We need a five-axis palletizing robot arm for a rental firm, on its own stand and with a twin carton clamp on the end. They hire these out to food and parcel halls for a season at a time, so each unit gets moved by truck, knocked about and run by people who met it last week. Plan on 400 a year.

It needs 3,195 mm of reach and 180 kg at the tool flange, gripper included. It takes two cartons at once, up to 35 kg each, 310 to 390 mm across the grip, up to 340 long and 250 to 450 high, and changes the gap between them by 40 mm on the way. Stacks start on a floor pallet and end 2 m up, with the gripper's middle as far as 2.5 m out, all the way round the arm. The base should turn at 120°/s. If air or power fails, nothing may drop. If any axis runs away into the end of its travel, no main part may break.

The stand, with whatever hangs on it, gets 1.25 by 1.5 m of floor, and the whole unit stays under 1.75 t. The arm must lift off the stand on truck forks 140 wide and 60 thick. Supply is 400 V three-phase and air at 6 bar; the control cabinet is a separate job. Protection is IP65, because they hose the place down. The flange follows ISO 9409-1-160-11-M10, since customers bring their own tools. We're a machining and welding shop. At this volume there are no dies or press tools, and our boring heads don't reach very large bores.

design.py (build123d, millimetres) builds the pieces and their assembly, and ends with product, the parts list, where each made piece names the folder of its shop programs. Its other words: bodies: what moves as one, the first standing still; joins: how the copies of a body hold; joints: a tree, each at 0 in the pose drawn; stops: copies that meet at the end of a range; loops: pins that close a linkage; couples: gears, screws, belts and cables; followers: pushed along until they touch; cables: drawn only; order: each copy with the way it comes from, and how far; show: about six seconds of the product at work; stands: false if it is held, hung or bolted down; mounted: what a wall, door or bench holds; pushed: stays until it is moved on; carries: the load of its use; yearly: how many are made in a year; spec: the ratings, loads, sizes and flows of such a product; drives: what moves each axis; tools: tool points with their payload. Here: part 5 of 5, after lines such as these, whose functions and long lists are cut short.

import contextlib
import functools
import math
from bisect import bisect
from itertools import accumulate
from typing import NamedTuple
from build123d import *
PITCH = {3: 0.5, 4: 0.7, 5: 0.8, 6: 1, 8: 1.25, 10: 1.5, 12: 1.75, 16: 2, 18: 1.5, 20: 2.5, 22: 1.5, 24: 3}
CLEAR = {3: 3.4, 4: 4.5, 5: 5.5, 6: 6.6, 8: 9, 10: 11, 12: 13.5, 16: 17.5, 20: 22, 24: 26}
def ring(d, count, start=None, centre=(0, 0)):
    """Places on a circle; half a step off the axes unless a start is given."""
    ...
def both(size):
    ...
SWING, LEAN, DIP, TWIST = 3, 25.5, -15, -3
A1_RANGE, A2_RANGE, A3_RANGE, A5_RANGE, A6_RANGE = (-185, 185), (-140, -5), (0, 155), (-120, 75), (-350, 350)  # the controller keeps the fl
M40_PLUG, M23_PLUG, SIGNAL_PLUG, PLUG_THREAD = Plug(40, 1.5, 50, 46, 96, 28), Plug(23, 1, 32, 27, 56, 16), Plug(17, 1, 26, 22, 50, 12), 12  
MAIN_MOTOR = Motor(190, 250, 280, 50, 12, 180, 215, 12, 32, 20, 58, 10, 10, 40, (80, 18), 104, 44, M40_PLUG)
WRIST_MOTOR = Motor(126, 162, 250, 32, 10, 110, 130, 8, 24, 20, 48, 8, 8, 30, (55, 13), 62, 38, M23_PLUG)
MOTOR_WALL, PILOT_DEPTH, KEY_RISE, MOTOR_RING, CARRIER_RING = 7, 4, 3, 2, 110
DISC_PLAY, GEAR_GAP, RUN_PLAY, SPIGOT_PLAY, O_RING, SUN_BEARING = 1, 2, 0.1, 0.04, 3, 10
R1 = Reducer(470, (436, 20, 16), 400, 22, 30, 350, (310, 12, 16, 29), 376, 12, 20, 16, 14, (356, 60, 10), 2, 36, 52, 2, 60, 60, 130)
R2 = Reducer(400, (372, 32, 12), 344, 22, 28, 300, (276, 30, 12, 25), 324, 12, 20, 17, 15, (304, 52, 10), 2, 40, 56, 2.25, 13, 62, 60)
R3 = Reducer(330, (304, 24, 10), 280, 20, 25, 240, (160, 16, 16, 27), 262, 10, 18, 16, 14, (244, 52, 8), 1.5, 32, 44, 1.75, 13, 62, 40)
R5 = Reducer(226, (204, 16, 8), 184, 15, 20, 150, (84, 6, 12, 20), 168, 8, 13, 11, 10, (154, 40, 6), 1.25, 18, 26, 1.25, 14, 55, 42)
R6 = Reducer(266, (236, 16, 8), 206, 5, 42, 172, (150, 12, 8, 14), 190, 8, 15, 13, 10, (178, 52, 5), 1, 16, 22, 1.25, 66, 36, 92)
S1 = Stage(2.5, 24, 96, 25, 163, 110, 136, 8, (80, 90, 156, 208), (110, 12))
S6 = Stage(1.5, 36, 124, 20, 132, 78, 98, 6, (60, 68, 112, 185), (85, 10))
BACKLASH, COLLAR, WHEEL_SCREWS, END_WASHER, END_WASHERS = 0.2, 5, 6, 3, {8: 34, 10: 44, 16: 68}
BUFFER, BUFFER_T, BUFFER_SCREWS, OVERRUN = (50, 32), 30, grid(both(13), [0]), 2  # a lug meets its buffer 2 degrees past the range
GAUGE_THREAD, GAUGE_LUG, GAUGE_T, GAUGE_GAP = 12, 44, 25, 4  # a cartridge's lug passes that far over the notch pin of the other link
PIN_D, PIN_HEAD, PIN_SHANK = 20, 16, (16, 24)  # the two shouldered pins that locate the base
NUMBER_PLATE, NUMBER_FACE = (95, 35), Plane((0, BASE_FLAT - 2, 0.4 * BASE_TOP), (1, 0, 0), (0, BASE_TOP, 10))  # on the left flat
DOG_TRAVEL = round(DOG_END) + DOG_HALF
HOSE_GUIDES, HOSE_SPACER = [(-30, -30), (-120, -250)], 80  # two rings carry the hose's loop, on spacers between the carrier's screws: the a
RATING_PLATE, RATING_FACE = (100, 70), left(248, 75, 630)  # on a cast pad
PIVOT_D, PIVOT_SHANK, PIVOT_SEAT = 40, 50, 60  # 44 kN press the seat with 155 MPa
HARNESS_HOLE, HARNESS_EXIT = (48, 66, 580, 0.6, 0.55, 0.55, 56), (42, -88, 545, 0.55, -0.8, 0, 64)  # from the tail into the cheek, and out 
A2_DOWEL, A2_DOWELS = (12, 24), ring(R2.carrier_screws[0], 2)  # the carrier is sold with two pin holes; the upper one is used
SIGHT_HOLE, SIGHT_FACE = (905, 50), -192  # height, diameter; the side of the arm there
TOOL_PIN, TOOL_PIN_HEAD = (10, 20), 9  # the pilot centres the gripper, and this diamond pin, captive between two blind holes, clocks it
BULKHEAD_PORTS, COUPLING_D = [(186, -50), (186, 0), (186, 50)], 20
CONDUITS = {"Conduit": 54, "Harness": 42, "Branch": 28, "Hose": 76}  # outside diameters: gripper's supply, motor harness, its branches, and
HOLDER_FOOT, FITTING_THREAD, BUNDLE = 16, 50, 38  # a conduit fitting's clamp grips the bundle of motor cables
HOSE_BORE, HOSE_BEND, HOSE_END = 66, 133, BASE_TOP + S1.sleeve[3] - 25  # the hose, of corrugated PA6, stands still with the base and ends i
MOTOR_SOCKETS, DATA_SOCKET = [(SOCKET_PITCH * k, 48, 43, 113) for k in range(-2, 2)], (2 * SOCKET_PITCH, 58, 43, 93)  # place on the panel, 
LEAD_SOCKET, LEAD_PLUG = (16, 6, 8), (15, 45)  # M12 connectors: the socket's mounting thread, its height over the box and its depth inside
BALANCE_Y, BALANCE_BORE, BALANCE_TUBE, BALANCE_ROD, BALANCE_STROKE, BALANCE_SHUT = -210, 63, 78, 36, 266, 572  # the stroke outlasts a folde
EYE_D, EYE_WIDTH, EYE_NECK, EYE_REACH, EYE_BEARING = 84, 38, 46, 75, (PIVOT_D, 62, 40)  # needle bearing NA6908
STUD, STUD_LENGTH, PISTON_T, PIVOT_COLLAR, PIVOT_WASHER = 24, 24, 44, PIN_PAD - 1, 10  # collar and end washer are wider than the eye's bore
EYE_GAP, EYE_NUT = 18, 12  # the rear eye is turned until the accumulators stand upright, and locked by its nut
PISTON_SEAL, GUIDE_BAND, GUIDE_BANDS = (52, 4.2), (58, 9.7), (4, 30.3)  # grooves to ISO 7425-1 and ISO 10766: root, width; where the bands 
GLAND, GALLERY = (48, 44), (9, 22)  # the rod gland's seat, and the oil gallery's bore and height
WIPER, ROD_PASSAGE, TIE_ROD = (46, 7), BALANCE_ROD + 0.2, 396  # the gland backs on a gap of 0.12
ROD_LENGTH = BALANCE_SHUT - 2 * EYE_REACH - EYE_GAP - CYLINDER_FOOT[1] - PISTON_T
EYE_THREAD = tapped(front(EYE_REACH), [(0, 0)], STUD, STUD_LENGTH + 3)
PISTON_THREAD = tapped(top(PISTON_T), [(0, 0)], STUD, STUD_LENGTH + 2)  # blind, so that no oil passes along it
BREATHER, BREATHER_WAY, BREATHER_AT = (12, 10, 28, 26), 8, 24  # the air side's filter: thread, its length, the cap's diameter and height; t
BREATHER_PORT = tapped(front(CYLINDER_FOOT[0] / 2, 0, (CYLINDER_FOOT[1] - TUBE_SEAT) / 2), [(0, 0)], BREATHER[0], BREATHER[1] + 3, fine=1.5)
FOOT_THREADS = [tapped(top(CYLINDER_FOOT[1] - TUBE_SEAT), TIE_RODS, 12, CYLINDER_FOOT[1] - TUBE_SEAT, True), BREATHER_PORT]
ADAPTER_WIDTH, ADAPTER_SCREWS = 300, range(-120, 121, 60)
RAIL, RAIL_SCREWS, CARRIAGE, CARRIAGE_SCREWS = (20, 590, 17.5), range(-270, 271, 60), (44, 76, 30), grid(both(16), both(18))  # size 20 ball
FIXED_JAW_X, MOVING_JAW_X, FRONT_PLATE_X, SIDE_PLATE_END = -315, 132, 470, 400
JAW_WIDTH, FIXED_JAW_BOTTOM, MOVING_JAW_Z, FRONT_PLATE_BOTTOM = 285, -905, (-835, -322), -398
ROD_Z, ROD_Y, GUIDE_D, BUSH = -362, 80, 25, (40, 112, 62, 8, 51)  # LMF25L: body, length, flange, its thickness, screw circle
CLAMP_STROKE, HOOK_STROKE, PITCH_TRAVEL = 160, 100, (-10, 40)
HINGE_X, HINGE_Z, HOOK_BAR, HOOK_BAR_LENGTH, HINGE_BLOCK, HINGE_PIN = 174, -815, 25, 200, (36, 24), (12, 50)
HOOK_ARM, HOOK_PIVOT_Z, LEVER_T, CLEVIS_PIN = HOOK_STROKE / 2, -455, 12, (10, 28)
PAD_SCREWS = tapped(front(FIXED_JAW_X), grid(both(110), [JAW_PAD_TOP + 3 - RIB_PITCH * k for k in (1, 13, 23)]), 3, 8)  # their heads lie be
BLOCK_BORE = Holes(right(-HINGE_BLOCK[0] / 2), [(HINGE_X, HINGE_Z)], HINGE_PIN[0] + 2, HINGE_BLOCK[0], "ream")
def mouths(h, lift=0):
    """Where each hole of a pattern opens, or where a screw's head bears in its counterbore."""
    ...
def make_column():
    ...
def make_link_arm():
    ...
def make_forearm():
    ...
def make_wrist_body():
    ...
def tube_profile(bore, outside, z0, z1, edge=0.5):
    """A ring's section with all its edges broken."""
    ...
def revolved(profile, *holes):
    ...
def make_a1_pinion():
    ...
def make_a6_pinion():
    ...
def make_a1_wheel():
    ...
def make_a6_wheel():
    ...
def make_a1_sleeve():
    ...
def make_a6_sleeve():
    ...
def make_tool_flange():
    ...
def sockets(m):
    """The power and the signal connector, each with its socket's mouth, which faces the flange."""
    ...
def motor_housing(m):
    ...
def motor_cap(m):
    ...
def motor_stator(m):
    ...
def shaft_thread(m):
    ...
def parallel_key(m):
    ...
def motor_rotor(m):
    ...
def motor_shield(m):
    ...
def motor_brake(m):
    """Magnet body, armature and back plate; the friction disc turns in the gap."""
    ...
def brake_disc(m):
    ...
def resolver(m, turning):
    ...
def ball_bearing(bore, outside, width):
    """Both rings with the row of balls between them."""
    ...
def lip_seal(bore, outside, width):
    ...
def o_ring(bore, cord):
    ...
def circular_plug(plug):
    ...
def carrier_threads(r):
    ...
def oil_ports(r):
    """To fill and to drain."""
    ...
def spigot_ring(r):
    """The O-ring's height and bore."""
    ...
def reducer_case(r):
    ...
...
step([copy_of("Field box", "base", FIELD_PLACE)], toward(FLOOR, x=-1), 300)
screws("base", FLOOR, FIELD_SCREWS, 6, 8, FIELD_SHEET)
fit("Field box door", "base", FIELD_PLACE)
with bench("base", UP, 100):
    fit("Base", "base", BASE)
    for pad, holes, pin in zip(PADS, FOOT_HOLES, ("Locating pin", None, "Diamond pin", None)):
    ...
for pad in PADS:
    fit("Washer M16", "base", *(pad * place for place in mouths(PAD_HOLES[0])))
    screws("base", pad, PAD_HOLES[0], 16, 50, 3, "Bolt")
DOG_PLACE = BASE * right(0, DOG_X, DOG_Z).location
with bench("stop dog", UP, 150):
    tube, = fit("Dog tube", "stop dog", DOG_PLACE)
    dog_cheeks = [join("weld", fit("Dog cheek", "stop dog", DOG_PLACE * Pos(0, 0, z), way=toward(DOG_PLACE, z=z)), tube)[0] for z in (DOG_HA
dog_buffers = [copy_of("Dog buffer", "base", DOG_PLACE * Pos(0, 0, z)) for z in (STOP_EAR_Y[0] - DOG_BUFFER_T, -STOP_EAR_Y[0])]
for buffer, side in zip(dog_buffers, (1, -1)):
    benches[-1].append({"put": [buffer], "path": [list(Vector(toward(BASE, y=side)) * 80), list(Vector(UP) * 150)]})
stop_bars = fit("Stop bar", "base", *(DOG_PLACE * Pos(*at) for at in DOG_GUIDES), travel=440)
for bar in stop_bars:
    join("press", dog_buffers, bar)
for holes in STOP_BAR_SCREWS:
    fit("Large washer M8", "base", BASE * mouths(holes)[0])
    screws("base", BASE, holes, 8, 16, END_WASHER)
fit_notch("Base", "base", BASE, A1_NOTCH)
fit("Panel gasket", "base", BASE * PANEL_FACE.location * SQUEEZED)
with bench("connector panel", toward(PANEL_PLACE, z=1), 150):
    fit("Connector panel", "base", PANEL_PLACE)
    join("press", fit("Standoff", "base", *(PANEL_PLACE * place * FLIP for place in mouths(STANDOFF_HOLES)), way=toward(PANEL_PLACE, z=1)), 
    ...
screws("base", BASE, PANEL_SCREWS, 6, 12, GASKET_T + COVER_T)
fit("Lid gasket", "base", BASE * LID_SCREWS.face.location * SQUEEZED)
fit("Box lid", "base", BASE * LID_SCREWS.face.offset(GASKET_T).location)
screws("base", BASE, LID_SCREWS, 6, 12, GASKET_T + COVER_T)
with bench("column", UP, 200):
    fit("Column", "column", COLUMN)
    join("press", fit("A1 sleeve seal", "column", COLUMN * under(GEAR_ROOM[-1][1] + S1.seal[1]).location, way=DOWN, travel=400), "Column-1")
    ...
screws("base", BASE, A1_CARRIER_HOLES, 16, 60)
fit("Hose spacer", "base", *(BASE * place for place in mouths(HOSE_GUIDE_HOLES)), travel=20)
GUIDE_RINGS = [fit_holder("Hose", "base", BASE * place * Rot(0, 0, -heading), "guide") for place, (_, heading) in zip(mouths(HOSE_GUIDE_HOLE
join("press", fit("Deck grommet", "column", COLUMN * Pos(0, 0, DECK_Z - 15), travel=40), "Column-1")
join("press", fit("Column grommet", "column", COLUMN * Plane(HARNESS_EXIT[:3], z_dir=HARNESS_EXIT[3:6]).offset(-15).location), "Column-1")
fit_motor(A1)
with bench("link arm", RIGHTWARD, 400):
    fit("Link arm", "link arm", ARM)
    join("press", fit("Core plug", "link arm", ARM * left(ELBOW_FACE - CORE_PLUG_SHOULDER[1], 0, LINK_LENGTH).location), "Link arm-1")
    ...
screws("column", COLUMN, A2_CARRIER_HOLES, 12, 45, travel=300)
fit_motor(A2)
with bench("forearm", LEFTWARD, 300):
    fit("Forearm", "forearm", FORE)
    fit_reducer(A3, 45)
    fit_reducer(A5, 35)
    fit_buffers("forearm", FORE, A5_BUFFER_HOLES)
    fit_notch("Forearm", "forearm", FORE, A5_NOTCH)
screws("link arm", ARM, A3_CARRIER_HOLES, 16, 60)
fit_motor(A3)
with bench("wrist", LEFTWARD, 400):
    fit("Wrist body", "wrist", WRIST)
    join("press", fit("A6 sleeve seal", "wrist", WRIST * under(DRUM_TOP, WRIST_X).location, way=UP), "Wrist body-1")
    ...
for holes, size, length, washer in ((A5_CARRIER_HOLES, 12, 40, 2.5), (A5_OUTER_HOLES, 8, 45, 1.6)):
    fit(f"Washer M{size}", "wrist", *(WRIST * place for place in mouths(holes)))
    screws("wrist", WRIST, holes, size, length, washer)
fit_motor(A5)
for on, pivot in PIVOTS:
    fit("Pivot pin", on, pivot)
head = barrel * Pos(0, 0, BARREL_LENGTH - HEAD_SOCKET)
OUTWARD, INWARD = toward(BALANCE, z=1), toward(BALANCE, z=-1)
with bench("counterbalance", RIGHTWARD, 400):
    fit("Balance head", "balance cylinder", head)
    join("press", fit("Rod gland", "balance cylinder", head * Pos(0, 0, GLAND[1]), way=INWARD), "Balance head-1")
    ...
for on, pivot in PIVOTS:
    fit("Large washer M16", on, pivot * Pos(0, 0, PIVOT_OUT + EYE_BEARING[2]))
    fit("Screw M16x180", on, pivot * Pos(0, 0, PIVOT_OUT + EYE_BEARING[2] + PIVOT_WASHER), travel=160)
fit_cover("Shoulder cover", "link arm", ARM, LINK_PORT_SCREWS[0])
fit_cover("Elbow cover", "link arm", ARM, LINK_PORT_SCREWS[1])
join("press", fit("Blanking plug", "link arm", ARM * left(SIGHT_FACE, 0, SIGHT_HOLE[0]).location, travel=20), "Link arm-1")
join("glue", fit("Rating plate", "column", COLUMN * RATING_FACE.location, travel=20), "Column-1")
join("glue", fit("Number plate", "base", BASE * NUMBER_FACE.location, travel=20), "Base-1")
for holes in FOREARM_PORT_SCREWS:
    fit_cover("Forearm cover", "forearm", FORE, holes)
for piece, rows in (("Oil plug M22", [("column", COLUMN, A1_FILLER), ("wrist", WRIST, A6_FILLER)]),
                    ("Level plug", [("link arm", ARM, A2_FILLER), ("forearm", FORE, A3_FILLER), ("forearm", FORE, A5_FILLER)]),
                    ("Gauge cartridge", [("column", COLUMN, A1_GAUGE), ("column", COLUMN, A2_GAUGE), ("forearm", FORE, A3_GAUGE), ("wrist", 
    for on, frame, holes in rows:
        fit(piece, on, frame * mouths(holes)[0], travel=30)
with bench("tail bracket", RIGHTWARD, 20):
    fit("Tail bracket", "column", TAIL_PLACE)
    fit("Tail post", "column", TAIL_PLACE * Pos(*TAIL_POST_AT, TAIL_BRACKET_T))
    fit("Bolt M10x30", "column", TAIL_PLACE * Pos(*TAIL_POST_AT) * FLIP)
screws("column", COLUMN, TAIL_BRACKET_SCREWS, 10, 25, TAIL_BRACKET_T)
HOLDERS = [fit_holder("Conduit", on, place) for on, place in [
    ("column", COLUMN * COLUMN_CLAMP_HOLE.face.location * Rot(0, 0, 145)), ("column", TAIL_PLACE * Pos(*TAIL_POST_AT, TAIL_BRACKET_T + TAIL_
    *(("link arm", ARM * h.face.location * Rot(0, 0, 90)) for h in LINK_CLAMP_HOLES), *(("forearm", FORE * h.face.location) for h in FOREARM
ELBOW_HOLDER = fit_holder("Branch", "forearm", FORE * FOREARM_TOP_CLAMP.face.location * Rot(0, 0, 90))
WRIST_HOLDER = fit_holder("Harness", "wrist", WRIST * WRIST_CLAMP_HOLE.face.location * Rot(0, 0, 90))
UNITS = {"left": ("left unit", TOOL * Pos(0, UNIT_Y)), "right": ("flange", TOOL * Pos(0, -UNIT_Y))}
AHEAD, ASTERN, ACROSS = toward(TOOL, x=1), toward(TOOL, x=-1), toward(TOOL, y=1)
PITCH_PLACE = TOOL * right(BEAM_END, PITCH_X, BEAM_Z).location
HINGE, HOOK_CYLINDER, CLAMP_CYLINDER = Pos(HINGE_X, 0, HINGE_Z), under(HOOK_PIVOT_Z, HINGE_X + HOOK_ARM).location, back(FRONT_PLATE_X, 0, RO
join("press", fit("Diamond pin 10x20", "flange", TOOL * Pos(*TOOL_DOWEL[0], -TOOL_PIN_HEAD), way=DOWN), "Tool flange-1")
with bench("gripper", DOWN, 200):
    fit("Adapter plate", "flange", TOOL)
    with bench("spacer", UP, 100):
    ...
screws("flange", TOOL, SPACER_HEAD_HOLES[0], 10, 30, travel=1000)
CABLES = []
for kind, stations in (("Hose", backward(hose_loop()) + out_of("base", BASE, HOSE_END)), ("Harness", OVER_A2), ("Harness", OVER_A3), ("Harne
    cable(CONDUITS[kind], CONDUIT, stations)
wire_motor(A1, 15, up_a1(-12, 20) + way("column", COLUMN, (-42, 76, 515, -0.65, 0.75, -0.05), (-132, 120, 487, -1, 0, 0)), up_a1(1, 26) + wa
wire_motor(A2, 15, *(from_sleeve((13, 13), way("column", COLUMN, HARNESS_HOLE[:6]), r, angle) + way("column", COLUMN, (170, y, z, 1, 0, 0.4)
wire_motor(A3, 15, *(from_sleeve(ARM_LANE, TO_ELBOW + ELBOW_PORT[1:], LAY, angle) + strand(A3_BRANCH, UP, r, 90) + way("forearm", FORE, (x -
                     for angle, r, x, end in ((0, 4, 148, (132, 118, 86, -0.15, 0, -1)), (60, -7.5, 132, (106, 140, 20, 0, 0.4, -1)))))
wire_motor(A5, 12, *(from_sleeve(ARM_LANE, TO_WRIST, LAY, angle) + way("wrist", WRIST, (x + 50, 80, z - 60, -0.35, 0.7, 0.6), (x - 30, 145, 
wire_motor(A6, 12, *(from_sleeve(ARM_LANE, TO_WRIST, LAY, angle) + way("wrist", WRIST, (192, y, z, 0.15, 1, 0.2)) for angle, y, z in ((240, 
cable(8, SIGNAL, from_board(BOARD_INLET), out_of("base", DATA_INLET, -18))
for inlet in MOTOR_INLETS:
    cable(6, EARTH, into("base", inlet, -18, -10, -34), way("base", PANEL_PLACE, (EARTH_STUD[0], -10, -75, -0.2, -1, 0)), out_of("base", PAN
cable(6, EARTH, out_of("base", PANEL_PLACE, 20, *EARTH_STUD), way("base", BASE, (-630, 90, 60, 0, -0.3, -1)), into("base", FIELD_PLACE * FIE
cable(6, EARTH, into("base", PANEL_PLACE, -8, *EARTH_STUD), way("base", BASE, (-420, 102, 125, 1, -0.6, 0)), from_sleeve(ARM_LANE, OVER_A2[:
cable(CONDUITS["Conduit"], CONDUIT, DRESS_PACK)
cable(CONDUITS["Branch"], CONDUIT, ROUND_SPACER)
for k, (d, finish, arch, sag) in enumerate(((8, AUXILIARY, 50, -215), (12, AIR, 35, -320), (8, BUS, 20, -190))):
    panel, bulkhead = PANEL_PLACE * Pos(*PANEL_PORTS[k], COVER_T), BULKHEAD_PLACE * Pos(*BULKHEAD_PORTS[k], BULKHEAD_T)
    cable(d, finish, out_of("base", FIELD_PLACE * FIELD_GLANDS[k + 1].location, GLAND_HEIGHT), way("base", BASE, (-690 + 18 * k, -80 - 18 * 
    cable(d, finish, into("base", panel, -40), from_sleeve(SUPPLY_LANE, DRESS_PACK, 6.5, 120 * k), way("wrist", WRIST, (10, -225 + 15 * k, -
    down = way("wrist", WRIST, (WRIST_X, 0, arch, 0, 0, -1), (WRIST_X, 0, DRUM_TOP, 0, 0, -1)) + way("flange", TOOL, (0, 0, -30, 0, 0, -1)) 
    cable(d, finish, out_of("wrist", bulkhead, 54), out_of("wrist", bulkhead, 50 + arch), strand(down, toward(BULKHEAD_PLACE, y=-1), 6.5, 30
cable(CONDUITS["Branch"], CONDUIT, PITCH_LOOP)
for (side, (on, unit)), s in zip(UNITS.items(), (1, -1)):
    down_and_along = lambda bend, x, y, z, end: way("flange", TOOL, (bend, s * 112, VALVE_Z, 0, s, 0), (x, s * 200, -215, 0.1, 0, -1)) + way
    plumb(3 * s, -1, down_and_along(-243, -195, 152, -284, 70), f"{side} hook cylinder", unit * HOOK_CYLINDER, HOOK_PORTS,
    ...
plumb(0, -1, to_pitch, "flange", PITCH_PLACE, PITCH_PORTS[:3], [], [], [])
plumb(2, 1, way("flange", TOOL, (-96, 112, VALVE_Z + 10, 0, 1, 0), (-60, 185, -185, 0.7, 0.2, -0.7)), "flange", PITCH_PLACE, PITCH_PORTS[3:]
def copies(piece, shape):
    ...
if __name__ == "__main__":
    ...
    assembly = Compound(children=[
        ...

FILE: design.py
        *copies("Wrist connector hood", plug_hood(MOTOR_SOCKETS[-1])),  # Wrist connector hood
        *copies("Data connector", panel_socket(DATA_SOCKET)),  # Data connector
        *copies("Data connector hood", plug_hood(DATA_SOCKET, top_entry=True)),  # Data connector hood
        *copies("Screw M8x20", cap_screw(8, 20)),  # Screw M8x20
        *copies("Nut M8", nut(8, 13, 6.8)),  # Nut M8
        *copies("Coupling", make_coupling()),  # Coupling
        *copies("Coupling nut", nut(COUPLING_D, 27, 6)),  # Coupling nut
        *copies("Screw M6x12", cap_screw(6, 12)),  # Screw M6x12
        *copies("Lid gasket", make_lid_gasket()),  # Lid gasket
        *copies("Box lid", make_box_lid()),  # Box lid
        *copies("Column", make_column()),  # Column
        *copies("A1 sleeve seal", lip_seal(S1.sleeve[1], *S1.seal)),  # A1 sleeve seal
        *copies("A1 reducer case", reducer_case(R1)),  # A1 reducer case
        *copies("A1 reducer pin ring", pin_ring(R1)),  # A1 reducer pin ring
        *copies("A1 reducer lip seal", reducer_seal(R1)),  # A1 reducer lip seal
        *copies("A1 reducer O-ring", o_ring(spigot_ring(R1)[1], O_RING)),  # A1 reducer O-ring
        *copies("A1 reducer carrier", reducer_carrier(R1, hollow=True)),  # A1 reducer carrier
        *copies("A1 reducer main bearing", ball_bearing(R1.bore - 2 * R1.bearing, R1.bore, R1.bearing)),  # A1 reducer main bearing
        *copies("A1 reducer crankshaft", crankshaft(R1)),  # A1 reducer crankshaft
        *copies("A1 reducer cycloid disc", cycloid_disc(R1)),  # A1 reducer cycloid disc
        *copies("A1 reducer sun", hollow_sun(R1, S1)),  # A1 reducer sun
        *copies("A1 reducer sun bearing", ball_bearing(S1.hub, R1.centre, SUN_BEARING)),  # A1 reducer sun bearing
        *copies("A1 wheel", make_a1_wheel()),  # A1 wheel
        *copies("Screw M8x25", cap_screw(8, 25)),  # Screw M8x25
        *copies("Screw M16x55", cap_screw(16, 55)),  # Screw M16x55
        *copies("Oil plug M10", screw_plug(10, 8)),  # Oil plug M10
        *copies("A1 sleeve O-ring", o_ring(R1.centre + 7, O_RING)),  # A1 sleeve O-ring
        *copies("A1 sleeve", make_a1_sleeve()),  # A1 sleeve
        *copies("Crush cup", make_crush_cup()),  # Crush cup
        *copies("Stop buffer", make_stop_buffer()),  # Stop buffer
        *copies("Buffer sleeve", plain_ring(*BUFFER_SLEEVE, BUFFER_T - BUFFER_HOLES.seat[1])),  # Buffer sleeve
        *copies("Screw M16x60", cap_screw(16, 60)),  # Screw M16x60
        *copies("Hose spacer", make_hose_spacer()),  # Hose spacer
        *copies("Hose guide", conduit_holder("Hose")),  # Hose guide
        *copies("Deck grommet", harness_grommet(HOSE_BORE - 2, S1.sleeve[1] + 6, 16)),  # Deck grommet
        *copies("Column grommet", harness_grommet(CONDUITS["Harness"], HARNESS_EXIT[6], 30)),  # Column grommet
        *copies("Main motor housing", motor_housing(MAIN_MOTOR)),  # Main motor housing
        *copies("Main motor stator", motor_stator(MAIN_MOTOR)),  # Main motor stator
        *copies("Main motor shield", motor_shield(MAIN_MOTOR)),  # Main motor shield
        *copies("Main motor brake", motor_brake(MAIN_MOTOR)),  # Main motor brake
        *copies("Main motor resolver stator", resolver(MAIN_MOTOR, False)),  # Main motor resolver stator
        *copies("Main motor cap", motor_cap(MAIN_MOTOR)),  # Main motor cap
        *copies("Main motor rotor", motor_rotor(MAIN_MOTOR)),  # Main motor rotor
        *copies("Main motor brake disc", brake_disc(MAIN_MOTOR)),  # Main motor brake disc
        *copies("Main motor resolver rotor", resolver(MAIN_MOTOR, True)),  # Main motor resolver rotor
        *copies("Main motor bearing", ball_bearing(MAIN_MOTOR.journal, *MAIN_MOTOR.bearing)),  # Main motor bearing
        *copies("Main motor shaft seal", lip_seal(MAIN_MOTOR.journal - RUN_PLAY, MAIN_MOTOR.journal + 14, 8)),  # Main motor shaft seal
        *copies("Main motor O-ring", o_ring(MAIN_MOTOR.pilot + 3, MOTOR_RING)),  # Main motor O-ring
        *copies("Main motor key", parallel_key(MAIN_MOTOR)),  # Main motor key
        *copies("A1 pinion", make_a1_pinion()),  # A1 pinion
        *copies("Large washer M10", plain_ring(CLEAR[10], END_WASHERS[10], END_WASHER)),  # Large washer M10
        *copies("Screw M10x25", cap_screw(10, 25)),  # Screw M10x25
        *copies("Main motor plug", circular_plug(M40_PLUG)),  # Main motor plug
        *copies("Wrist motor plug", circular_plug(M23_PLUG)),  # Wrist motor plug
        *copies("Resolver plug", circular_plug(SIGNAL_PLUG)),  # Resolver plug
        *copies("Screw M12x30", cap_screw(12, 30)),  # Screw M12x30
        *copies("Link arm", make_link_arm()),  # Link arm
        *copies("Core plug", make_core_plug()),  # Core plug
        *copies("A2 reducer case", reducer_case(R2)),  # A2 reducer case
        *copies("A2 reducer pin ring", pin_ring(R2)),  # A2 reducer pin ring
        *copies("A2 reducer lip seal", reducer_seal(R2)),  # A2 reducer lip seal
        *copies("A2 reducer O-ring", o_ring(spigot_ring(R2)[1], O_RING)),  # A2 reducer O-ring
        *copies("A2 reducer carrier", reducer_carrier(R2)),  # A2 reducer carrier
        *copies("A2 reducer main bearing", ball_bearing(R2.bore - 2 * R2.bearing, R2.bore, R2.bearing)),  # A2 reducer main bearing
        *copies("A2 reducer crankshaft", crankshaft(R2)),  # A2 reducer crankshaft
        *copies("A2 reducer cycloid disc", cycloid_disc(R2)),  # A2 reducer cycloid disc
        *copies("Screw M12x50", cap_screw(12, 50)),  # Screw M12x50
        *copies("Carrier O-ring", o_ring(CARRIER_RING, O_RING)),  # Carrier O-ring
        *copies("Screw M12x45", cap_screw(12, 45)),  # Screw M12x45
        *copies("Diamond pin 12x24", straight_diamond_pin(*A2_DOWEL, A2_DOWEL[1] / 2)),  # Diamond pin 12x24
        *copies("A2 reducer sun", input_pinion(R2, A2.motor, A2.flange_z)),  # A2 reducer sun
        *copies("Screw M10x110", cap_screw(10, 110)),  # Screw M10x110
        *copies("Forearm", make_forearm()),  # Forearm
        *copies("A3 reducer case", reducer_case(R3)),  # A3 reducer case
        *copies("A3 reducer pin ring", pin_ring(R3)),  # A3 reducer pin ring
        *copies("A3 reducer lip seal", reducer_seal(R3)),  # A3 reducer lip seal
        *copies("A3 reducer O-ring", o_ring(spigot_ring(R3)[1], O_RING)),  # A3 reducer O-ring
        *copies("A3 reducer carrier", reducer_carrier(R3)),  # A3 reducer carrier
        *copies("A3 reducer main bearing", ball_bearing(R3.bore - 2 * R3.bearing, R3.bore, R3.bearing)),  # A3 reducer main bearing
        *copies("A3 reducer crankshaft", crankshaft(R3)),  # A3 reducer crankshaft
        *copies("A3 reducer cycloid disc", cycloid_disc(R3)),  # A3 reducer cycloid disc
        *copies("Screw M10x45", cap_screw(10, 45)),  # Screw M10x45
        *copies("A5 reducer case", reducer_case(R5)),  # A5 reducer case
        *copies("A5 reducer pin ring", pin_ring(R5)),  # A5 reducer pin ring
        *copies("A5 reducer lip seal", reducer_seal(R5)),  # A5 reducer lip seal
        *copies("A5 reducer O-ring", o_ring(spigot_ring(R5)[1], O_RING)),  # A5 reducer O-ring
        *copies("A5 reducer carrier", reducer_carrier(R5)),  # A5 reducer carrier
        *copies("A5 reducer main bearing", ball_bearing(R5.bore - 2 * R5.bearing, R5.bore, R5.bearing)),  # A5 reducer main bearing
        *copies("A5 reducer crankshaft", crankshaft(R5)),  # A5 reducer crankshaft
        *copies("A5 reducer cycloid disc", cycloid_disc(R5)),  # A5 reducer cycloid disc
        *copies("Screw M8x35", cap_screw(8, 35)),  # Screw M8x35
        *copies("A3 reducer sun", input_pinion(R3, A3.motor, A3.flange_z)),  # A3 reducer sun
        *copies("Wrist body", make_wrist_body()),  # Wrist body
        *copies("A6 sleeve seal", lip_seal(S6.sleeve[1], *S6.seal)),  # A6 sleeve seal
        *copies("A6 reducer case", reducer_case(R6)),  # A6 reducer case
        *copies("A6 reducer pin ring", pin_ring(R6)),  # A6 reducer pin ring
        *copies("A6 reducer lip seal", reducer_seal(R6)),  # A6 reducer lip seal
        *copies("A6 reducer O-ring", o_ring(spigot_ring(R6)[1], O_RING)),  # A6 reducer O-ring
        *copies("A6 reducer carrier", reducer_carrier(R6, hollow=True)),  # A6 reducer carrier
        *copies("A6 reducer main bearing", ball_bearing(R6.bore - 2 * R6.bearing, R6.bore, R6.bearing)),  # A6 reducer main bearing
        *copies("A6 reducer crankshaft", crankshaft(R6)),  # A6 reducer crankshaft
        *copies("A6 reducer cycloid disc", cycloid_disc(R6)),  # A6 reducer cycloid disc
        *copies("A6 reducer sun", hollow_sun(R6, S6)),  # A6 reducer sun
        *copies("A6 reducer sun bearing", ball_bearing(S6.hub, R6.centre, SUN_BEARING)),  # A6 reducer sun bearing
        *copies("A6 wheel", make_a6_wheel()),  # A6 wheel
        *copies("Screw M6x25", cap_screw(6, 25)),  # Screw M6x25
        *copies("Screw M8x60", cap_screw(8, 60)),  # Screw M8x60
        *copies("A6 sleeve O-ring", o_ring(R6.centre + 7, O_RING)),  # A6 sleeve O-ring
        *copies("A6 sleeve", make_a6_sleeve()),  # A6 sleeve
        *copies("Tool flange", make_tool_flange()),  # Tool flange
        *copies("Gauge holder", make_gauge_holder()),  # Gauge holder
        *copies("Screw M8x80", cap_screw(8, 80)),  # Screw M8x80
        *copies("Wrist motor housing", motor_housing(WRIST_MOTOR)),  # Wrist motor housing
        *copies("Wrist motor stator", motor_stator(WRIST_MOTOR)),  # Wrist motor stator
        *copies("Wrist motor shield", motor_shield(WRIST_MOTOR)),  # Wrist motor shield
        *copies("Wrist motor brake", motor_brake(WRIST_MOTOR)),  # Wrist motor brake
        *copies("Wrist motor resolver stator", resolver(WRIST_MOTOR, False)),  # Wrist motor resolver stator
        *copies("Wrist motor cap", motor_cap(WRIST_MOTOR)),  # Wrist motor cap
        *copies("Wrist motor rotor", motor_rotor(WRIST_MOTOR)),  # Wrist motor rotor
        *copies("Wrist motor brake disc", brake_disc(WRIST_MOTOR)),  # Wrist motor brake disc
        *copies("Wrist motor resolver rotor", resolver(WRIST_MOTOR, True)),  # Wrist motor resolver rotor
        *copies("Wrist motor bearing", ball_bearing(WRIST_MOTOR.journal, *WRIST_MOTOR.bearing)),  # Wrist motor bearing
        *copies("Wrist motor shaft seal", lip_seal(WRIST_MOTOR.journal - RUN_PLAY, WRIST_MOTOR.journal + 14, 8)),  # Wrist motor shaft seal
        *copies("Wrist motor O-ring", o_ring(WRIST_MOTOR.pilot + 3, MOTOR_RING)),  # Wrist motor O-ring
        *copies("Wrist motor key", parallel_key(WRIST_MOTOR)),  # Wrist motor key
        *copies("A6 pinion", make_a6_pinion()),  # A6 pinion
        *copies("Large washer M8", plain_ring(CLEAR[8], END_WASHERS[8], END_WASHER)),  # Large washer M8
        *copies("Bulkhead plate", make_bulkhead_plate()),  # Bulkhead plate
        *copies("Screw M8x16", cap_screw(8, 16)),  # Screw M8x16
        *copies("Screw M12x40", cap_screw(12, 40)),  # Screw M12x40
        *copies("Washer M12", plain_ring(13, 24, 2.5)),  # Washer M12
        *copies("Washer M8", plain_ring(8.4, 16, 1.6)),  # Washer M8
        *copies("A5 reducer sun", input_pinion(R5, A5.motor, A5.flange_z)),  # A5 reducer sun
        *copies("Screw M8x100", cap_screw(8, 100)),  # Screw M8x100
        *copies("Pivot pin", make_pivot_pin()),  # Pivot pin
        *copies("Balance head", make_balance_head()),  # Balance head
        *copies("Rod gland", revolved(tube_profile(BALANCE_ROD - 1.2, GLAND[0] + 1.6, -16, 0, 1.5))),  # Rod gland
        *copies("Rod wiper", lip_seal(BALANCE_ROD - 0.6, *WIPER)),  # Rod wiper
        *copies("Balance rod", make_balance_rod()),  # Balance rod
        *copies("Balance piston", make_balance_piston()),  # Balance piston
        *copies("Piston seal", revolved(tube_profile(PISTON_SEAL[0], BALANCE_BORE + 1.4, -2, 2, 1))),  # Piston seal
        *copies("Guide band", make_guide_band()),  # Guide band
        *copies("Balance barrel", make_balance_barrel()),  # Balance barrel
        *copies("Barrel O-ring", o_ring(75, 2)),  # Barrel O-ring
        *copies("Balance foot", make_balance_foot()),  # Balance foot
        *copies("Breather", make_breather()),  # Breather
        *copies("Tie rod", plain_ring(0, 12, 0, -TIE_ROD)),  # Tie rod
        *copies("Locknut M24", nut(STUD, 36, EYE_NUT)),  # Locknut M24
        *copies("Nut M12", nut(12, 18, 10.8)),  # Nut M12
        *copies("Accumulator", make_accumulator()),  # Accumulator
        *copies("Pressure gauge", make_pressure_gauge()),  # Pressure gauge
        *copies("Balance eye", make_balance_eye()),  # Balance eye

        *copies("Pivot bearing outer ring", plain_ring(48.06, *EYE_BEARING[1:])),  # Pivot bearing outer ring
        *copies("Pivot bearing inner ring", plain_ring(PIVOT_D, 48, EYE_BEARING[2])),  # Pivot bearing inner ring
        *copies("Large washer M16", plain_ring(CLEAR[16], END_WASHERS[16], PIVOT_WASHER)),  # Large washer M16
        *copies("Screw M16x180", cap_screw(16, 180)),  # Screw M16x180
        *copies("Shoulder cover", make_shoulder_cover()),  # Shoulder cover
        *copies("Conduit fitting", make_conduit_fitting()),  # Conduit fitting
        *copies("Fitting nut", nut(FITTING_THREAD, 60, 7)),  # Fitting nut
        *copies("Elbow cover", make_elbow_cover()),  # Elbow cover
        *copies("Blanking plug", make_blanking_plug()),  # Blanking plug
        *copies("Rating plate", blank_plate(RATING_PLATE)),  # Rating plate
        *copies("Number plate", blank_plate(NUMBER_PLATE)),  # Number plate
        *copies("Forearm cover", make_forearm_cover()),  # Forearm cover
        *copies("Oil plug M22", screw_plug(22, 14)),  # Oil plug M22
        *copies("Level plug", make_level_plug()),  # Level plug
        *copies("Gauge cartridge", make_gauge_cartridge()),  # Gauge cartridge
        *copies("Tail bracket", make_tail_bracket()),  # Tail bracket
        *copies("Tail post", make_tail_post()),  # Tail post
        *copies("Conduit holder", conduit_holder("Conduit")),  # Conduit holder
        *copies("Harness holder", conduit_holder("Harness")),  # Harness holder
        *copies("Branch holder", conduit_holder("Branch")),  # Branch holder
        *copies("Diamond pin 10x20", straight_diamond_pin(*TOOL_PIN, TOOL_PIN_HEAD)),  # Diamond pin 10x20
        *copies("Spacer tube", make_spacer_tube()),  # Spacer tube
        *copies("Spacer head", make_spacer_head()),  # Spacer head
        *copies("Spacer foot", make_spacer_foot()),  # Spacer foot
        *copies("Bolt M10x30", hex_bolt(10, 30)),  # Bolt M10x30
        *copies("Screw M10x30", cap_screw(10, 30)),  # Screw M10x30
        *copies("Adapter plate", make_adapter_plate()),  # Adapter plate
        *copies("Front beam", make_front_beam()),  # Front beam
        *copies("Slot bar M6", slot_bar(ADAPTER_SCREWS, 6)),  # Slot bar M6
        *copies("Slot bar M5", slot_bar(RAIL_SCREWS, 5)),  # Slot bar M5
        *copies("Guide rail", make_guide_rail()),  # Guide rail
        *copies("Carriage", make_carriage()),  # Carriage
        *copies("Screw M5x20", cap_screw(5, 20)),  # Screw M5x20
        *copies("Rear beam", make_rear_beam()),  # Rear beam
        *copies("Slot nut M6", slot_bar([0], 6)),  # Slot nut M6
        *copies("Loop bracket", make_loop_bracket()),  # Loop bracket
        *copies("Valve terminal", make_valve_terminal()),  # Valve terminal
        *copies("Screw M6x20", cap_screw(6, 20)),  # Screw M6x20
        *copies("Beam cap", make_beam_cap()),  # Beam cap
        *copies("Top plate", make_top_plate()),  # Top plate
        *copies("Pitch lug", make_pitch_lug()),  # Pitch lug
        *copies("Screw M8x30", cap_screw(8, 30)),  # Screw M8x30
        *copies("Pitch cylinder", make_pitch_cylinder()),  # Pitch cylinder
        *copies("Pitch piston", make_pitch_piston()),  # Pitch piston
        *copies("End plate", make_end_plate()),  # End plate
        *copies("Clamp plate", make_clamp_plate()),  # Clamp plate
        *copies("Screw M8x70", cap_screw(8, 70)),  # Screw M8x70
        *copies("Cylinder nut", nut(30, 41, 10)),  # Cylinder nut
        *copies("Side plate", make_side_plate()),  # Side plate
        *copies("Front plate", make_front_plate()),  # Front plate
        *copies("Clamp cylinder", make_clamp_cylinder()),  # Clamp cylinder
        *copies("Clamp piston", make_clamp_piston()),  # Clamp piston
        *copies("Clamp check valve", check_valve("Clamp")),  # Clamp check valve
        *copies("Hook check valve", check_valve("Hook")),  # Hook check valve
        *copies("Guide rod", make_guide_rod()),  # Guide rod
        *copies("Moving jaw", make_moving_jaw()),  # Moving jaw
        *copies("Linear bush", make_linear_bush()),  # Linear bush
        *copies("Jaw rib", make_jaw_rib()),  # Jaw rib
        *copies("Bush plate", make_bush_plate()),  # Bush plate
        *copies("Cylinder bracket", make_cylinder_bracket()),  # Cylinder bracket
        *copies("Hook bar", make_hook_bar()),  # Hook bar
        *copies("Hook comb", make_hook_comb()),  # Hook comb
        *copies("Hook lever", make_hook_lever()),  # Hook lever
        *copies("Screw M5x40", cap_screw(5, 40)),  # Screw M5x40
        *copies("Hinge pin", grooved_pin(*HINGE_PIN, 1, 21)),  # Hinge pin
        *copies("Hinge block", make_hinge_block()),  # Hinge block
        *copies("Hinge bush", plain_ring(HINGE_PIN[0] + 0.06, BLOCK_BORE.d, 25)),  # Hinge bush
        *copies("Screw M6x16", cap_screw(6, 16)),  # Screw M6x16
        *copies("Moving jaw pad", jaw_pad(MOVING_JAW_Z[0])),  # Moving jaw pad
        *copies("Hook cylinder", make_hook_cylinder()),  # Hook cylinder
        *copies("Hook piston", make_hook_piston()),  # Hook piston
        *copies("Clevis pin", grooved_pin(*CLEVIS_PIN, 9, 19)),  # Clevis pin
        *copies("Locknut M16x1.5", nut(16, 24, 8)),  # Locknut M16x1.5
        *copies("Fixed jaw", make_fixed_jaw()),  # Fixed jaw
        *copies("Fixed jaw pad", jaw_pad(FIXED_JAW_BOTTOM, PAD_SCREWS.at)),  # Fixed jaw pad
        *copies("Pad screw", make_pad_screw()),  # Pad screw
        *copies("Bolt M10x35", hex_bolt(10, 35)),  # Bolt M10x35
        *copies("Jaw block", make_jaw_block()),  # Jaw block
        *copies("Screw M8x45", cap_screw(8, 45)),  # Screw M8x45
        *copies("Screw M8x50", cap_screw(8, 50)),  # Screw M8x50
    ])


# ---------------------------------------------------------------- The product
ORANGE, BLACK, GREY, IRON_GREY, LIGHT_GREY = "#f2661b paint", "#1d1e22 paint", "#565c6b paint", "#2c2e34 paint", "#c9cbc8 paint"
IRON, CAST_ALLOY, ALLOY, STEEL, TEMPERED = "ductile iron", "aluminium A356", "aluminium 6061-T6", "mild steel S235", "alloy steel 42CrMo4"
MADE = [
    (STEEL, GREY, "Foot plate, Leg, Lower rail, Box rail, Top rail, Corner plate"),
    (STEEL, BLACK, "Base pad, Shoulder cover, Elbow cover, Spacer head, Spacer tube, Spacer foot, Beam cap, Tail bracket, Tail post"),
    (STEEL, IRON_GREY, "Connector panel, Box lid"),
    (STEEL, ORANGE, "Forearm cover"),
    (STEEL, "zinc steel", "Bulkhead plate, Hook bar, Hook lever, Cylinder bracket, Gauge holder, Dog tube, Crush cup"),
    (IRON, IRON_GREY, "Base"),
    (IRON, ORANGE, "Column, Link arm"),
    (CAST_ALLOY, ORANGE, "Forearm, Wrist body"),
    (TEMPERED, "blackened steel", "Tool flange, Pivot pin, Stop bar"),
    (TEMPERED, "chrome", "Balance rod"),
    ("steel C45", "blackened steel", "A1 sleeve, A6 sleeve, Notch pin"),
    ("steel C45", BLACK, "Balance foot, Balance head, Balance eye"),
    ("structural steel S355", "zinc steel", "Hook comb, Dog cheek, Clamp plate"),
    ("structural steel S355", BLACK, "Balance barrel"),
    ("steel C45", "steel", "Balance piston"),
    ("rubber NBR", "black rubber", "Panel gasket, Lid gasket, Board box gasket"),
    ("TPU", "#e8702a plastic", "Stop buffer, Dog buffer"),
    ("FR4", "green plastic", "Resolver board"),
    ("aluminium 6063-T6", "aluminium", "Front beam, Rear beam"),
    (ALLOY, "aluminium", "Board box, Side plate, Fixed jaw, Hinge block, Pitch lug, Loop bracket"),
    (ALLOY, "#1d1e22 anodised", "Adapter plate, End plate, Top plate, Front plate, Moving jaw, Jaw rib, Bush plate, Jaw block"),
    ("hardened shaft steel", "chrome", "Guide rod"),
]
pieces = {name: {"folder": name.lower().replace(" ", "_"), "material": material, "finish": finish} for material, finish, names in MADE for name in names.split(", ")}


def thread(male, d, z0, z1, pitch=None):
    return {"male": male, "d": d, "pitch": pitch or PITCH[d], "from": [0, 0, z0], "to": [0, 0, z1]}


def threads_of(*patterns):
    return [{"male": False, "d": h.d, "pitch": h.pitch, "from": point(place), "to": point(place, z=-h.depth)} for h in patterns for place in mouths(h)]


def buy(name, what, finish="steel", material="steel", **more):
    pieces[name] = {"bought": what, "finish": finish, "material": material, **more}


RUBBER = ("black rubber", "rubber FKM")
pieces["Balance foot"]["threads"] = [thread(True, STUD, -6, -EYE_GAP - STUD_LENGTH), *threads_of(*FOOT_THREADS)]
pieces["Balance rod"]["threads"] = [thread(True, STUD, -6, -STUD_LENGTH), thread(True, STUD, ROD_LENGTH + 6, ROD_LENGTH + STUD_LENGTH)]
pieces["Balance piston"]["threads"] = threads_of(PISTON_THREAD)
pieces["Balance eye"]["threads"] = threads_of(EYE_THREAD)
for name in places:
    kind, _, size = name.partition(" ")
    if standard := {"Screw": "ISO4762", "Bolt": "ISO4017", "Washer": "ISO7089", "Nut": "ISO4032", "Locknut": "ISO4035"}.get(kind):
        pieces[name] = {"bought": f"{standard} {size}"}
pieces["Standoff"], pieces["Pad screw"] = {"bought": "STANDOFF M3x12"}, {"bought": "ISO7380 M3x8"}
buy("Tie rod", f"stud bolt M12x{TIE_ROD}, class 10.9, rolled threads", "blackened steel", "alloy steel 42CrMo4", threads=[thread(True, 12, 0, -30), thread(True, 12, 22 - TIE_ROD, -TIE_ROD)])
for name, form in (("Locating pin", "round"), ("Diamond pin", "relieved")):
    buy(name, f"shouldered locating pin, {form} head {PIN_D} g6, shank {PIN_SHANK[0]} p6, hardened and ground")
for d, length in (A2_DOWEL, TOOL_PIN):
    buy(f"Diamond pin {d}x{length}", f"straight locating pin, relieved head {d} f7, shank {d} p6, {length} long, hardened and ground")
for m, what, grams in ((MAIN_MOTOR, "AC servomotor 400 V 6 kW, 28 Nm at stall, 1.0 Nm/A, 6000 rpm at most, with 24 V brake and resolver", (5200, 8800, 7200, 2400)),
                       (WRIST_MOTOR, "AC servomotor 400 V 2.8 kW, 11 Nm at stall, 0.95 Nm/A, 6000 rpm at most, with 24 V brake and resolver", (2200, 4200, 2900, 1000))):
    kind = MOTOR_NAMES[m]
    plugs = [{"male": True, "d": plug.thread, "pitch": plug.pitch, "from": point(face.location), "to": point(face.location, z=PLUG_THREAD)} for plug, face in sockets(m)]
    buy(f"{kind} housing", what, "#25272e paint", "aluminium", grams=grams[0], threads=plugs)
    buy(f"{kind} cap", what, "#25272e paint", "aluminium")
    buy(f"{kind} shield", what, "aluminium", "aluminium")
    buy(f"{kind} stator", what, "copper", grams=grams[1])
    buy(f"{kind} rotor", what, grams=grams[2], threads=threads_of(shaft_thread(m)))
    buy(f"{kind} brake", what, "blackened steel", grams=grams[3])
    buy(f"{kind} resolver stator", what, "copper")
    buy(f"{kind} shaft seal", what, *RUBBER)
    buy(f"{kind} O-ring", f"ORING {m.pilot + 3}x{MOTOR_RING}", *RUBBER)
    for part in ("brake disc", "resolver rotor", "bearing"):
        buy(f"{kind} {part}", what)
    buy(f"{kind} key", f"parallel key DIN 6885 A {m.key}x{m.key // 2 + KEY_RISE}x{m.tip - m.shoulder - 6}")
for drive, rated in zip(DRIVES, (6000, 7000, 4900, 1600, 1000)):
    r, name = drive.reducer, f"{drive.name} reducer"
    what = f"{'hollow ' * bool(drive.stage)}two-stage cycloidal reducer, {r.outside} mm, {rated} Nm, ratio {r.ratio + 1:.0f}"
    buy(f"{name} case", what, ORANGE, threads=threads_of(*oil_ports(r)))
    buy(f"{name} carrier", what, "blackened steel", threads=threads_of(*carrier_threads(r)))
    buy(f"{name} sun", what, threads=threads_of(wheel_threads(drive.stage)) if drive.stage else [])
    for part in ("pin ring", "main bearing", "crankshaft", "cycloid disc") + ("sun bearing",) * bool(drive.stage):
        buy(f"{name} {part}", what)
    for part in ("lip seal", "O-ring"):
        buy(f"{name} {part}", what, *RUBBER)
    if drive.stage:
        for part, gear, count in (("pinion", "input", drive.stage.pinion), ("wheel", "centre", drive.stage.wheel)):  # they run at 15 to 17 m/s
            buy(f"{drive.name} {part}", f"{gear} gear sold with the hollow reducer, module {drive.stage.module}, {count} teeth, case-hardened, flanks ground to ISO 1328 grade 5")
        buy(f"{drive.name} sleeve seal", "radial shaft seal DIN 3760 {}x{}x{} FKM".format(drive.stage.sleeve[1], *drive.stage.seal), *RUBBER)
        buy(f"{drive.name} sleeve O-ring", f"ORING {r.centre + 7}x{O_RING}", *RUBBER)
for size, thick in ((8, END_WASHER), (10, END_WASHER), (16, PIVOT_WASHER)):
    buy(f"Large washer M{size}", f"shaft end washer for M{size}, {END_WASHERS[size]} x {thick}", "blackened steel")
buy("Carrier O-ring", f"ORING {CARRIER_RING}x{O_RING}", *RUBBER)
buy("Piston seal", "polyurethane piston seal with NBR energiser, ISO 7425-1, 63x52x4.2, 400 bar, 1 m/s", "black rubber", "TPU")
buy("Guide band", "piston guide tape 9.5x2.5, bronze-filled PTFE, cut to length", "bronze", "PTFE")
buy("Barrel O-ring", "ORING 75x2", *RUBBER)
buy("Rod gland", "polyurethane rod seal with back-up ring and guide ring, 36x48x16, 400 bar", "black rubber", "TPU")
buy("Rod wiper", "metal-cased rod wiper 36x46x7", "black rubber", "rubber NBR")
buy("Accumulator", "hydraulic diaphragm accumulator 0.75 l, 250 bar, nitrogen, M18x1.5 with bonded seal", BLACK, threads=[thread(True, 18, 0, -12)])
buy("Pressure gauge", "pressure gauge 250 bar with filling valve and rupture disc, M10x1 with bonded seal", BLACK, threads=[thread(True, 10, 0, -8, 1)])
buy("Breather", "breather filter 3 micron, water-repellent, 150 l/min, taper thread M12x1.5 coated with sealant", "black plastic", "PA6", grams=20, threads=[thread(True, BREATHER[0], 0, -BREATHER[1], BREATHER_PORT.pitch)])
for which in ("inner", "outer"):
    buy(f"Pivot bearing {which} ring", "sealed needle roller bearing NA6908 C3 40x62x40")
buy("Oil plug M10", "screw plug DIN 908 M10x1 with bonded seal", "zinc steel", threads=[thread(True, 10, 0, -8, 1)])
buy("Oil plug M22", "screw plug DIN 908 M22x1.5 with bonded seal", "zinc steel", threads=[thread(True, 22, 0, -14)])
buy("Level plug", "taper plug DIN 906 M22x1.5, coated with sealant", "zinc steel", threads=[thread(True, 22, 0, -10)])
buy("Gauge cartridge", "zeroing gauge cartridge M12 with cap, pin stroke 8", "zinc steel", threads=[thread(True, GAUGE_THREAD, 0, -GAUGE_T)])
for kind, d in CONDUITS.items():
    buy(f"{kind} holder", f"split clamp for a {d} mm conduit, with cable star and M10 stud", "aluminium" if kind == "Conduit" else BLACK, "aluminium", threads=[thread(True, 10, 0, -14)])
buy("Hose guide", f"split clamp for a {CONDUITS['Hose']} mm conduit, with M10 stud and no cable star", BLACK, "aluminium", threads=[thread(True, 10, 0, -14)])
buy("Hose spacer", f"hexagon spacer M10x{HOSE_SPACER}, male and female, 17 across flats", "zinc steel", threads=[thread(True, 10, 0, -14), thread(False, 10, HOSE_SPACER, HOSE_SPACER - 20)])
buy("Conduit fitting", "split conduit fitting M50x1.5, with strain-relief clamp", "black plastic", "PA6", threads=[thread(True, FITTING_THREAD, 0, -12, 1.5)])
buy("Fitting nut", "lock nut M50x1.5", "nickel", "brass", threads=[thread(False, FITTING_THREAD, 0, 7, 1.5)])
buy("Core plug", "rubber-coated bore cap 75x12", "black rubber", "rubber NBR")
buy("Blanking plug", f"rubber blanking plug for a {SIGHT_HOLE[1]} hole", "black rubber", "rubber EPDM")
for name, size in (("Rating plate", RATING_PLATE), ("Number plate", NUMBER_PLATE)):
    buy(name, "self-adhesive blank type plate {}x{}x1, anodised".format(*size), "aluminium", "aluminium")
for name, kind, hole in (("Column grommet", "conduit", HARNESS_EXIT[6]), ("Deck grommet", "cable", S1.sleeve[1] + 6)):
    buy(name, f"split {kind} grommet with cable star, for a {hole} hole", "black rubber", "rubber EPDM")
for kind, coding, poles in (("Lead", "A-coded", 8), ("Supply", "Y-coded for power and data", 6)):
    buy(f"{kind} socket", f"shielded M12 panel socket, {poles} poles, {coding}, IP67, with a 150 mm pigtail and {poles}-way XH plug", "nickel", "brass", grams=25,
        threads=[thread(True, LEAD_SOCKET[0], 0, LEAD_SOCKET[1], 1.5), thread(True, 12, LEAD_SOCKET[1], LEAD_SOCKET[1] + 9, 1)])
    buy(f"{kind} plug", f"shielded M12 plug, {poles} poles, {coding}, IP67", "nickel", "zinc", grams=25, threads=[thread(False, 12, 0, 9, 1)])
buy("Socket nut", "lock nut M16x1.5, 19 across flats", "nickel", "brass", threads=[thread(False, LEAD_SOCKET[0], 0, 4, 1.5)])
buy("Buffer sleeve", "steel spacer 6.4x9x6", "zinc steel")
for name, plug, what, grams in (("Main motor plug", M40_PLUG, "power plug M40, 630 V 80 A, with earth and brake contacts", 420), ("Wrist motor plug", M23_PLUG, "power plug M23, 630 V 30 A, with earth and brake contacts", 120),
                                ("Resolver plug", SIGNAL_PLUG, "signal plug M17, 8 poles, shielded, 60 V 3.6 A", 60)):
    buy(name, f"keyed circular {what}", "nickel", "zinc", grams=grams, threads=[thread(False, plug.thread, 0, PLUG_THREAD, plug.pitch)])
buy("Coupling", "bulkhead coupling M20x1.5, with an air or a signal insert", "nickel", "brass", grams=130, threads=[thread(True, COUPLING_D, 0, -16, 1.5)])
buy("Coupling nut", "lock nut M20x1.5", "nickel", "brass", threads=[thread(False, COUPLING_D, 0, 6, 1.5)])
for kind, what, grams in (("Motor", "heavy-duty connector size 16B, 690 V 80 A, four power and two brake contacts, with coding pins and locking lever", 420),
                          ("Wrist", "heavy-duty connector size 16B, 690 V 40 A, six power and twelve brake contacts, with locking lever", 420),
                          ("Data", "heavy-duty connector size 10B, 24 V and data, with locking lever", 260)):
    for name in (f"{kind} connector", f"{kind} connector hood"):
        buy(name, what, "#9b9c98 paint", "aluminium", grams=grams)
for name in ("Field box", "Field box door"):  # its air regulator, terminals and door hinges are left out
    buy(name, "steel wall enclosure 500x500x220 with door and filter vent", LIGHT_GREY)
for size, at in ((6, ADAPTER_SCREWS), (5, RAIL_SCREWS)):
    buy(f"Slot bar M{size}", f"T-slot nut bar, slot 8, {len(at)} x M{size}", "zinc steel", threads=threads_of(bar_threads(at, size)))
buy("Slot nut M6", "T-slot nut, slot 8, M6", "zinc steel", threads=threads_of(bar_threads([0], 6)))
buy("Guide rail", "ball guide size 20, rail 590 with four carriages, 27 kN static each")
buy("Carriage", pieces["Guide rail"]["bought"], "#b5352c paint", grams=320, threads=threads_of(CARRIAGE_THREADS))
buy("Linear bush", "flanged linear ball bearing LMF25LUU", grams=540)
buy("Hinge pin", "half-length grooved pin ISO 8745 12x50")
buy("Clevis pin", "centre-grooved pin ISO 8742 10x28")
buy("Hinge bush", "wrapped plain bush 12x14x25", "bronze", "bronze")
buy("Valve terminal", "valve terminal 24 V 10 W: non-return inlet, four bistable 5/2 valves, a 5/3 for the pitch, a 3/2 for its lock, pressure switch, fieldbus node", "aluminium", "aluminium", grams=1100)
for kind, (size, d, pitch, length) in AIR_THREADS.items():
    buy(f"{kind} check valve", f"pilot-operated check valve {size}, push-in 8 and 4", "nickel", "brass", grams=40, threads=[thread(True, d, 0, -length, pitch)])
buy("Cylinder nut", "cylinder nut M30x1.5", "zinc steel", threads=[thread(False, 30, 0, 10, 1.5)])
for name in ("Fixed jaw pad", "Moving jaw pad"):
    buy(name, f"ribbed rubber matting 5 mm, cut for the {name[:-4].lower()}", "black rubber", "rubber NR")
for kind, what, grams, barrel_threads, rod_threads in (
        ("Clamp", f"pneumatic cylinder ISO 15552, 50 x 160, ports G1/4, rod extended by {CLAMP_EXTENSION}, with two switches", (1500, 950), threads_of(CLAMP_THREADS, valve_seat("Clamp", CLAMP_PORTS[0])), [thread(True, 16, CLAMP_REACH, CLAMP_REACH + CLAMP_STUD, 1.5)]),
        ("Hook", "round pneumatic cylinder 32 x 100, ports G1/8, with clevises and two switches", (620, 290), threads_of(valve_seat("Hook", HOOK_PORTS[0])), []),
        ("Pitch", "round pneumatic cylinder 63 x 50, with position sensor and spring-applied rod lock 2000 N", (1400, 550), [thread(True, 30, 0, -28, 1.5)], [thread(True, 16, PITCH_REACH, PITCH_REACH + PITCH_STUD, 1.5)])):
    buy(f"{kind} cylinder", what, "aluminium", "aluminium", grams=grams[0], threads=barrel_threads)
    buy(f"{kind} piston", what, "chrome", grams=grams[1], threads=rod_threads)


def joint(name, on, moves, place, axis, travel=None, drawn=0, kind="hinge"):
    limits = {"range": [end - drawn for end in travel]} if travel else {}
    return {"name": name, "type": kind, "on": on, "moves": moves, "at": point(place), "axis": axis, **limits}


joints = [
    joint("A1", "base", "column", A1.case[1], UP, A1_RANGE, SWING),
    joint("A2", "column", "link arm", ARM, LEFTWARD, A2_RANGE, LEAN - 90),
    joint("A3", "link arm", "forearm", A3.case[1], LEFTWARD, A3_RANGE, 90 + DIP - LEAN),
    joint("A5", "forearm", "wrist", WRIST, LEFTWARD, A5_RANGE, -DIP),
    joint("A6", "wrist", "flange", A6.case[1], UP, A6_RANGE, TWIST),
    joint("balance swing", "column", "balance cylinder", BALANCE, LEFTWARD),
    joint("balance stroke", "balance cylinder", "balance rod", head, OUTWARD, kind="slide"),
    joint("pitch", "flange", "left unit", PITCH_PLACE, ACROSS, PITCH_TRAVEL, kind="slide"),
    joint("trailing stop", "base", "stop dog", DOG_PLACE * Pos(*DOG_GUIDES[1]), toward(BASE, y=1), both(DOG_TRAVEL), kind="slide"),
]
loops = [{"between": ["balance rod", "link arm"], "at": list(ARM_PIN), "axis": LEFTWARD}]
stops = [{"joint": "pitch", "at": end, "between": ["Pitch piston-1", "Pitch cylinder-1"]} for end in PITCH_TRAVEL]

stops += [{"joint": "trailing stop", "at": end, "between": [cheek, buffer]} for end, cheek, buffer in zip(both(DOG_TRAVEL), dog_cheeks, dog_buffers)]
couples, drives = [], []
# The 180 kg include the gripper. Stretched out, A3 then holds 4.5 kNm, and A2, less the counterbalance, under 5 kNm in any pose.
RATINGS = {"A1": (5800, 14000, 137), "A2": (5900, 16000, 111), "A3": (4900, 12000, 119), "A5": (1465, 3600, 225), "A6": (940, 2400, 321)}  # motor x ratio x 0.85, or the reducer's limit
for drive in DRIVES:
    name, r, stage, (inner, carrier), (on, mount) = drive.name, drive.reducer, drive.stage, drive.carrier, drive.mount
    axis, main = toward(carrier, z=1), next(j for j in joints if j["name"] == drive.name)
    way = round(Vector(axis).dot(Vector(main["axis"]))) * (1 if main["on"] == inner else -1)  # how the case turns on the carrier
    motor = [f"{MOTOR_NAMES[drive.motor]} {part}-{[d.name for d in DRIVES if d.motor == drive.motor].index(name) + 1}" for part in ("stator", "rotor")]
    sun, pins, cranks = f"{name} reducer sun-1", f"{name} reducer pin ring-1", [f"{name} reducer crankshaft-{k}" for k in (1, 2, 3)]
    joints.append(joint(f"{name} rotor", on, f"{name} rotor", mount, axis))
    if stage:
        joints.append(joint(f"{name} sun", on, f"{name} sun", carrier * Pos(0, 0, r.length), axis))
    couples.append({"follows": f"{name} {'sun' if stage else 'rotor'}", "drive": f"{name} crank 1", "ratio": -(r.ratio + (on != inner)) / r.pins[1], "between": [sun, cranks[0]], "unit": True})
    if stage:
        couples.append({"follows": f"{name} rotor", "drive": f"{name} sun", "ratio": -stage.wheel / stage.pinion, "between": [f"{name} pinion-1", f"{name} wheel-1"]})
    for k, at in enumerate(ring(r.crank_circle, 3, 0), 1):
        joints.append(joint(f"{name} crank {k}", inner, f"{name} crank {k}", carrier * Pos(*at, r.discs_from), axis))
        couples.append({"follows": f"{name} crank {k}", "drive": f"{name} disc 1", "ratio": -1, "between": [cranks[k - 1], f"{name} reducer cycloid disc-1"], "unit": True})
    for k, (z, side) in enumerate(disc_levels(r), 1):
        joints.append(joint(f"{name} disc {k}", f"{name} crank 1", f"{name} disc {k}", carrier * Pos(r.crank_circle / 2 + side * r.throw, 0, z), axis))
        couples.append({"follows": f"{name} disc {k}", "drive": name, "ratio": -way * r.pins[1], "between": [f"{name} reducer cycloid disc-{k}", pins], "unit": True})
    drives.append({"joint": name, "by": motor, **dict(zip(("rated", "peak", "speed"), RATINGS[name])), "brake": True})
drives.append({"joint": "pitch", "by": ["Pitch cylinder-1", "Pitch piston-1"], "rated": 1680, "peak": 1870, "speed": 200, "brake": True})  # air at 6 bar
for k, (side, (on, unit)) in enumerate(UNITS.items(), 1):
    moving, hook = f"{side} jaw", f"{side} hook"
    joints += [joint(moving, on, moving, unit * Pos(MOVING_JAW_X, 0, ROD_Z), ASTERN, (0, CLAMP_STROKE), kind="slide"), joint(hook, moving, hook, unit * HINGE, ACROSS),
               joint(f"{hook} cylinder", moving, f"{hook} cylinder", unit * HOOK_CYLINDER, ACROSS), joint(f"{hook} stroke", f"{hook} cylinder", f"{hook} piston", unit * HOOK_CYLINDER, DOWN, (0, HOOK_STROKE), kind="slide")]
    loops.append({"between": [f"{hook} piston", hook], "at": point(unit * HOOK_CYLINDER, z=HOOK_LENGTH), "axis": ACROSS})
    for name, kind, stroke, rated, peak in ((moving, "Clamp", CLAMP_STROKE, 990, 1180), (f"{hook} stroke", "Hook", HOOK_STROKE, 415, 480)):
        drives.append({"joint": name, "by": [f"{kind} cylinder-{k}", f"{kind} piston-{k}"], "rated": rated, "peak": peak, "speed": 400})
        stops += [{"joint": name, "at": end, "between": [f"{kind} piston-{k}", f"{kind} cylinder-{k}"]} for end in (0, stroke)]


def reach(seconds, swing, lean, elbow, twist):
    """A move with the flange kept level."""
    return {"move": {"A1": swing, "A2": lean, "A3": elbow, "A5": -lean - elbow, "A6": twist}, "seconds": seconds}


def grip(shut):
    return {"move": {f"{side} {name}": travel * shut for side in UNITS for name, travel in (("jaw", 140), ("hook stroke", HOOK_STROKE))}, "seconds": 0.6}


product = {
    "name": "Five-axis palletizing robot with carton clamp",
    "yearly": 400,
    "pieces": pieces,
    "bodies": bodies,
    "joins": joins,
    "joints": joints,
    "loops": loops,
    "stops": stops,
    "couples": couples,
    "followers": [{"joint": "trailing stop", "between": ["Dog cheek-1", "Column-1"], "pushed": True}],
    "drives": drives,
    "tools": [{"on": "Tool flange-1", "at": point(TOOL), "payload_kg": 180}],
    # Supply, all from the controller's cabinet, which is left out; its two-channel stop circuit cuts the amplifiers and drops the brakes.
    #   Five servo amplifiers on a 560 V link, which gives 396 V.
    #   Motor connectors, 80 A, one each for A1, A2 and A3: 28 A, 76 A for a second, on 4 x 4 mm2 to an M40 plug of 80 A.
    #   Wrist connector, 40 A, for A5 and A6: 12 A, 30 A for a second, on 4 x 1.5 mm2 to an M23 plug of 30 A.
    #     Main motors induce 60.5 V at 1,000 rpm: 337, 278 and 299 V at the top speeds of A1, A2 and A3. Wrist motors induce 57.4 V: 338 and 311 V for A5 and A6.
    #     The 6 and 2.8 kW are continuous. A3 lifting 4.5 kNm at top speed takes 21 A and 11 kW, for under a second of each cycle.
    #   The same connectors: brake outputs, 24 V, 1 A a brake, on a pair in each motor cable, to the motor's power plug.
    #   Data connector: 24 V, 0.3 A and the RS-422 link to the resolver board, through the Y-coded supply plug.
    #     The board excites each resolver (rotor 70 + j80 ohm, 77 mA peak) with an amplifier of its own, and reads it and the winding sensor, through the M17 resolver plug.
    #   Couplings: air at 6 bar, 24 V at 1 A and the fieldbus, from the field box through the conduit to the valve terminal, which works the five cylinders and reads their switches.
    #     If the air fails, the check valves keep jaws (1,180 N) and hooks (24 Nm) shut, and the rod lock holds the pitch.
    "cables": CABLES,
    "order": benches[0],
    "show": [reach(1.2, 0, 22, 36, 0), grip(1), reach(1.2, 30, 0, 16, 40), reach(1.3, 85, 28, 22, 90), grip(0), reach(1.6, 0, 0, 0, 0)],
    "carries": [{"on": ["Tool flange-1"], "newtons": 1770}],
    "stands": False,
    "mounted": feet,
    "spec": {"grams": (1093 + 350 + 100) * 1000, "volts": 400, "ip": 65, "loads": [{"in": "Balance barrel-1", "bar": 210}]},
}
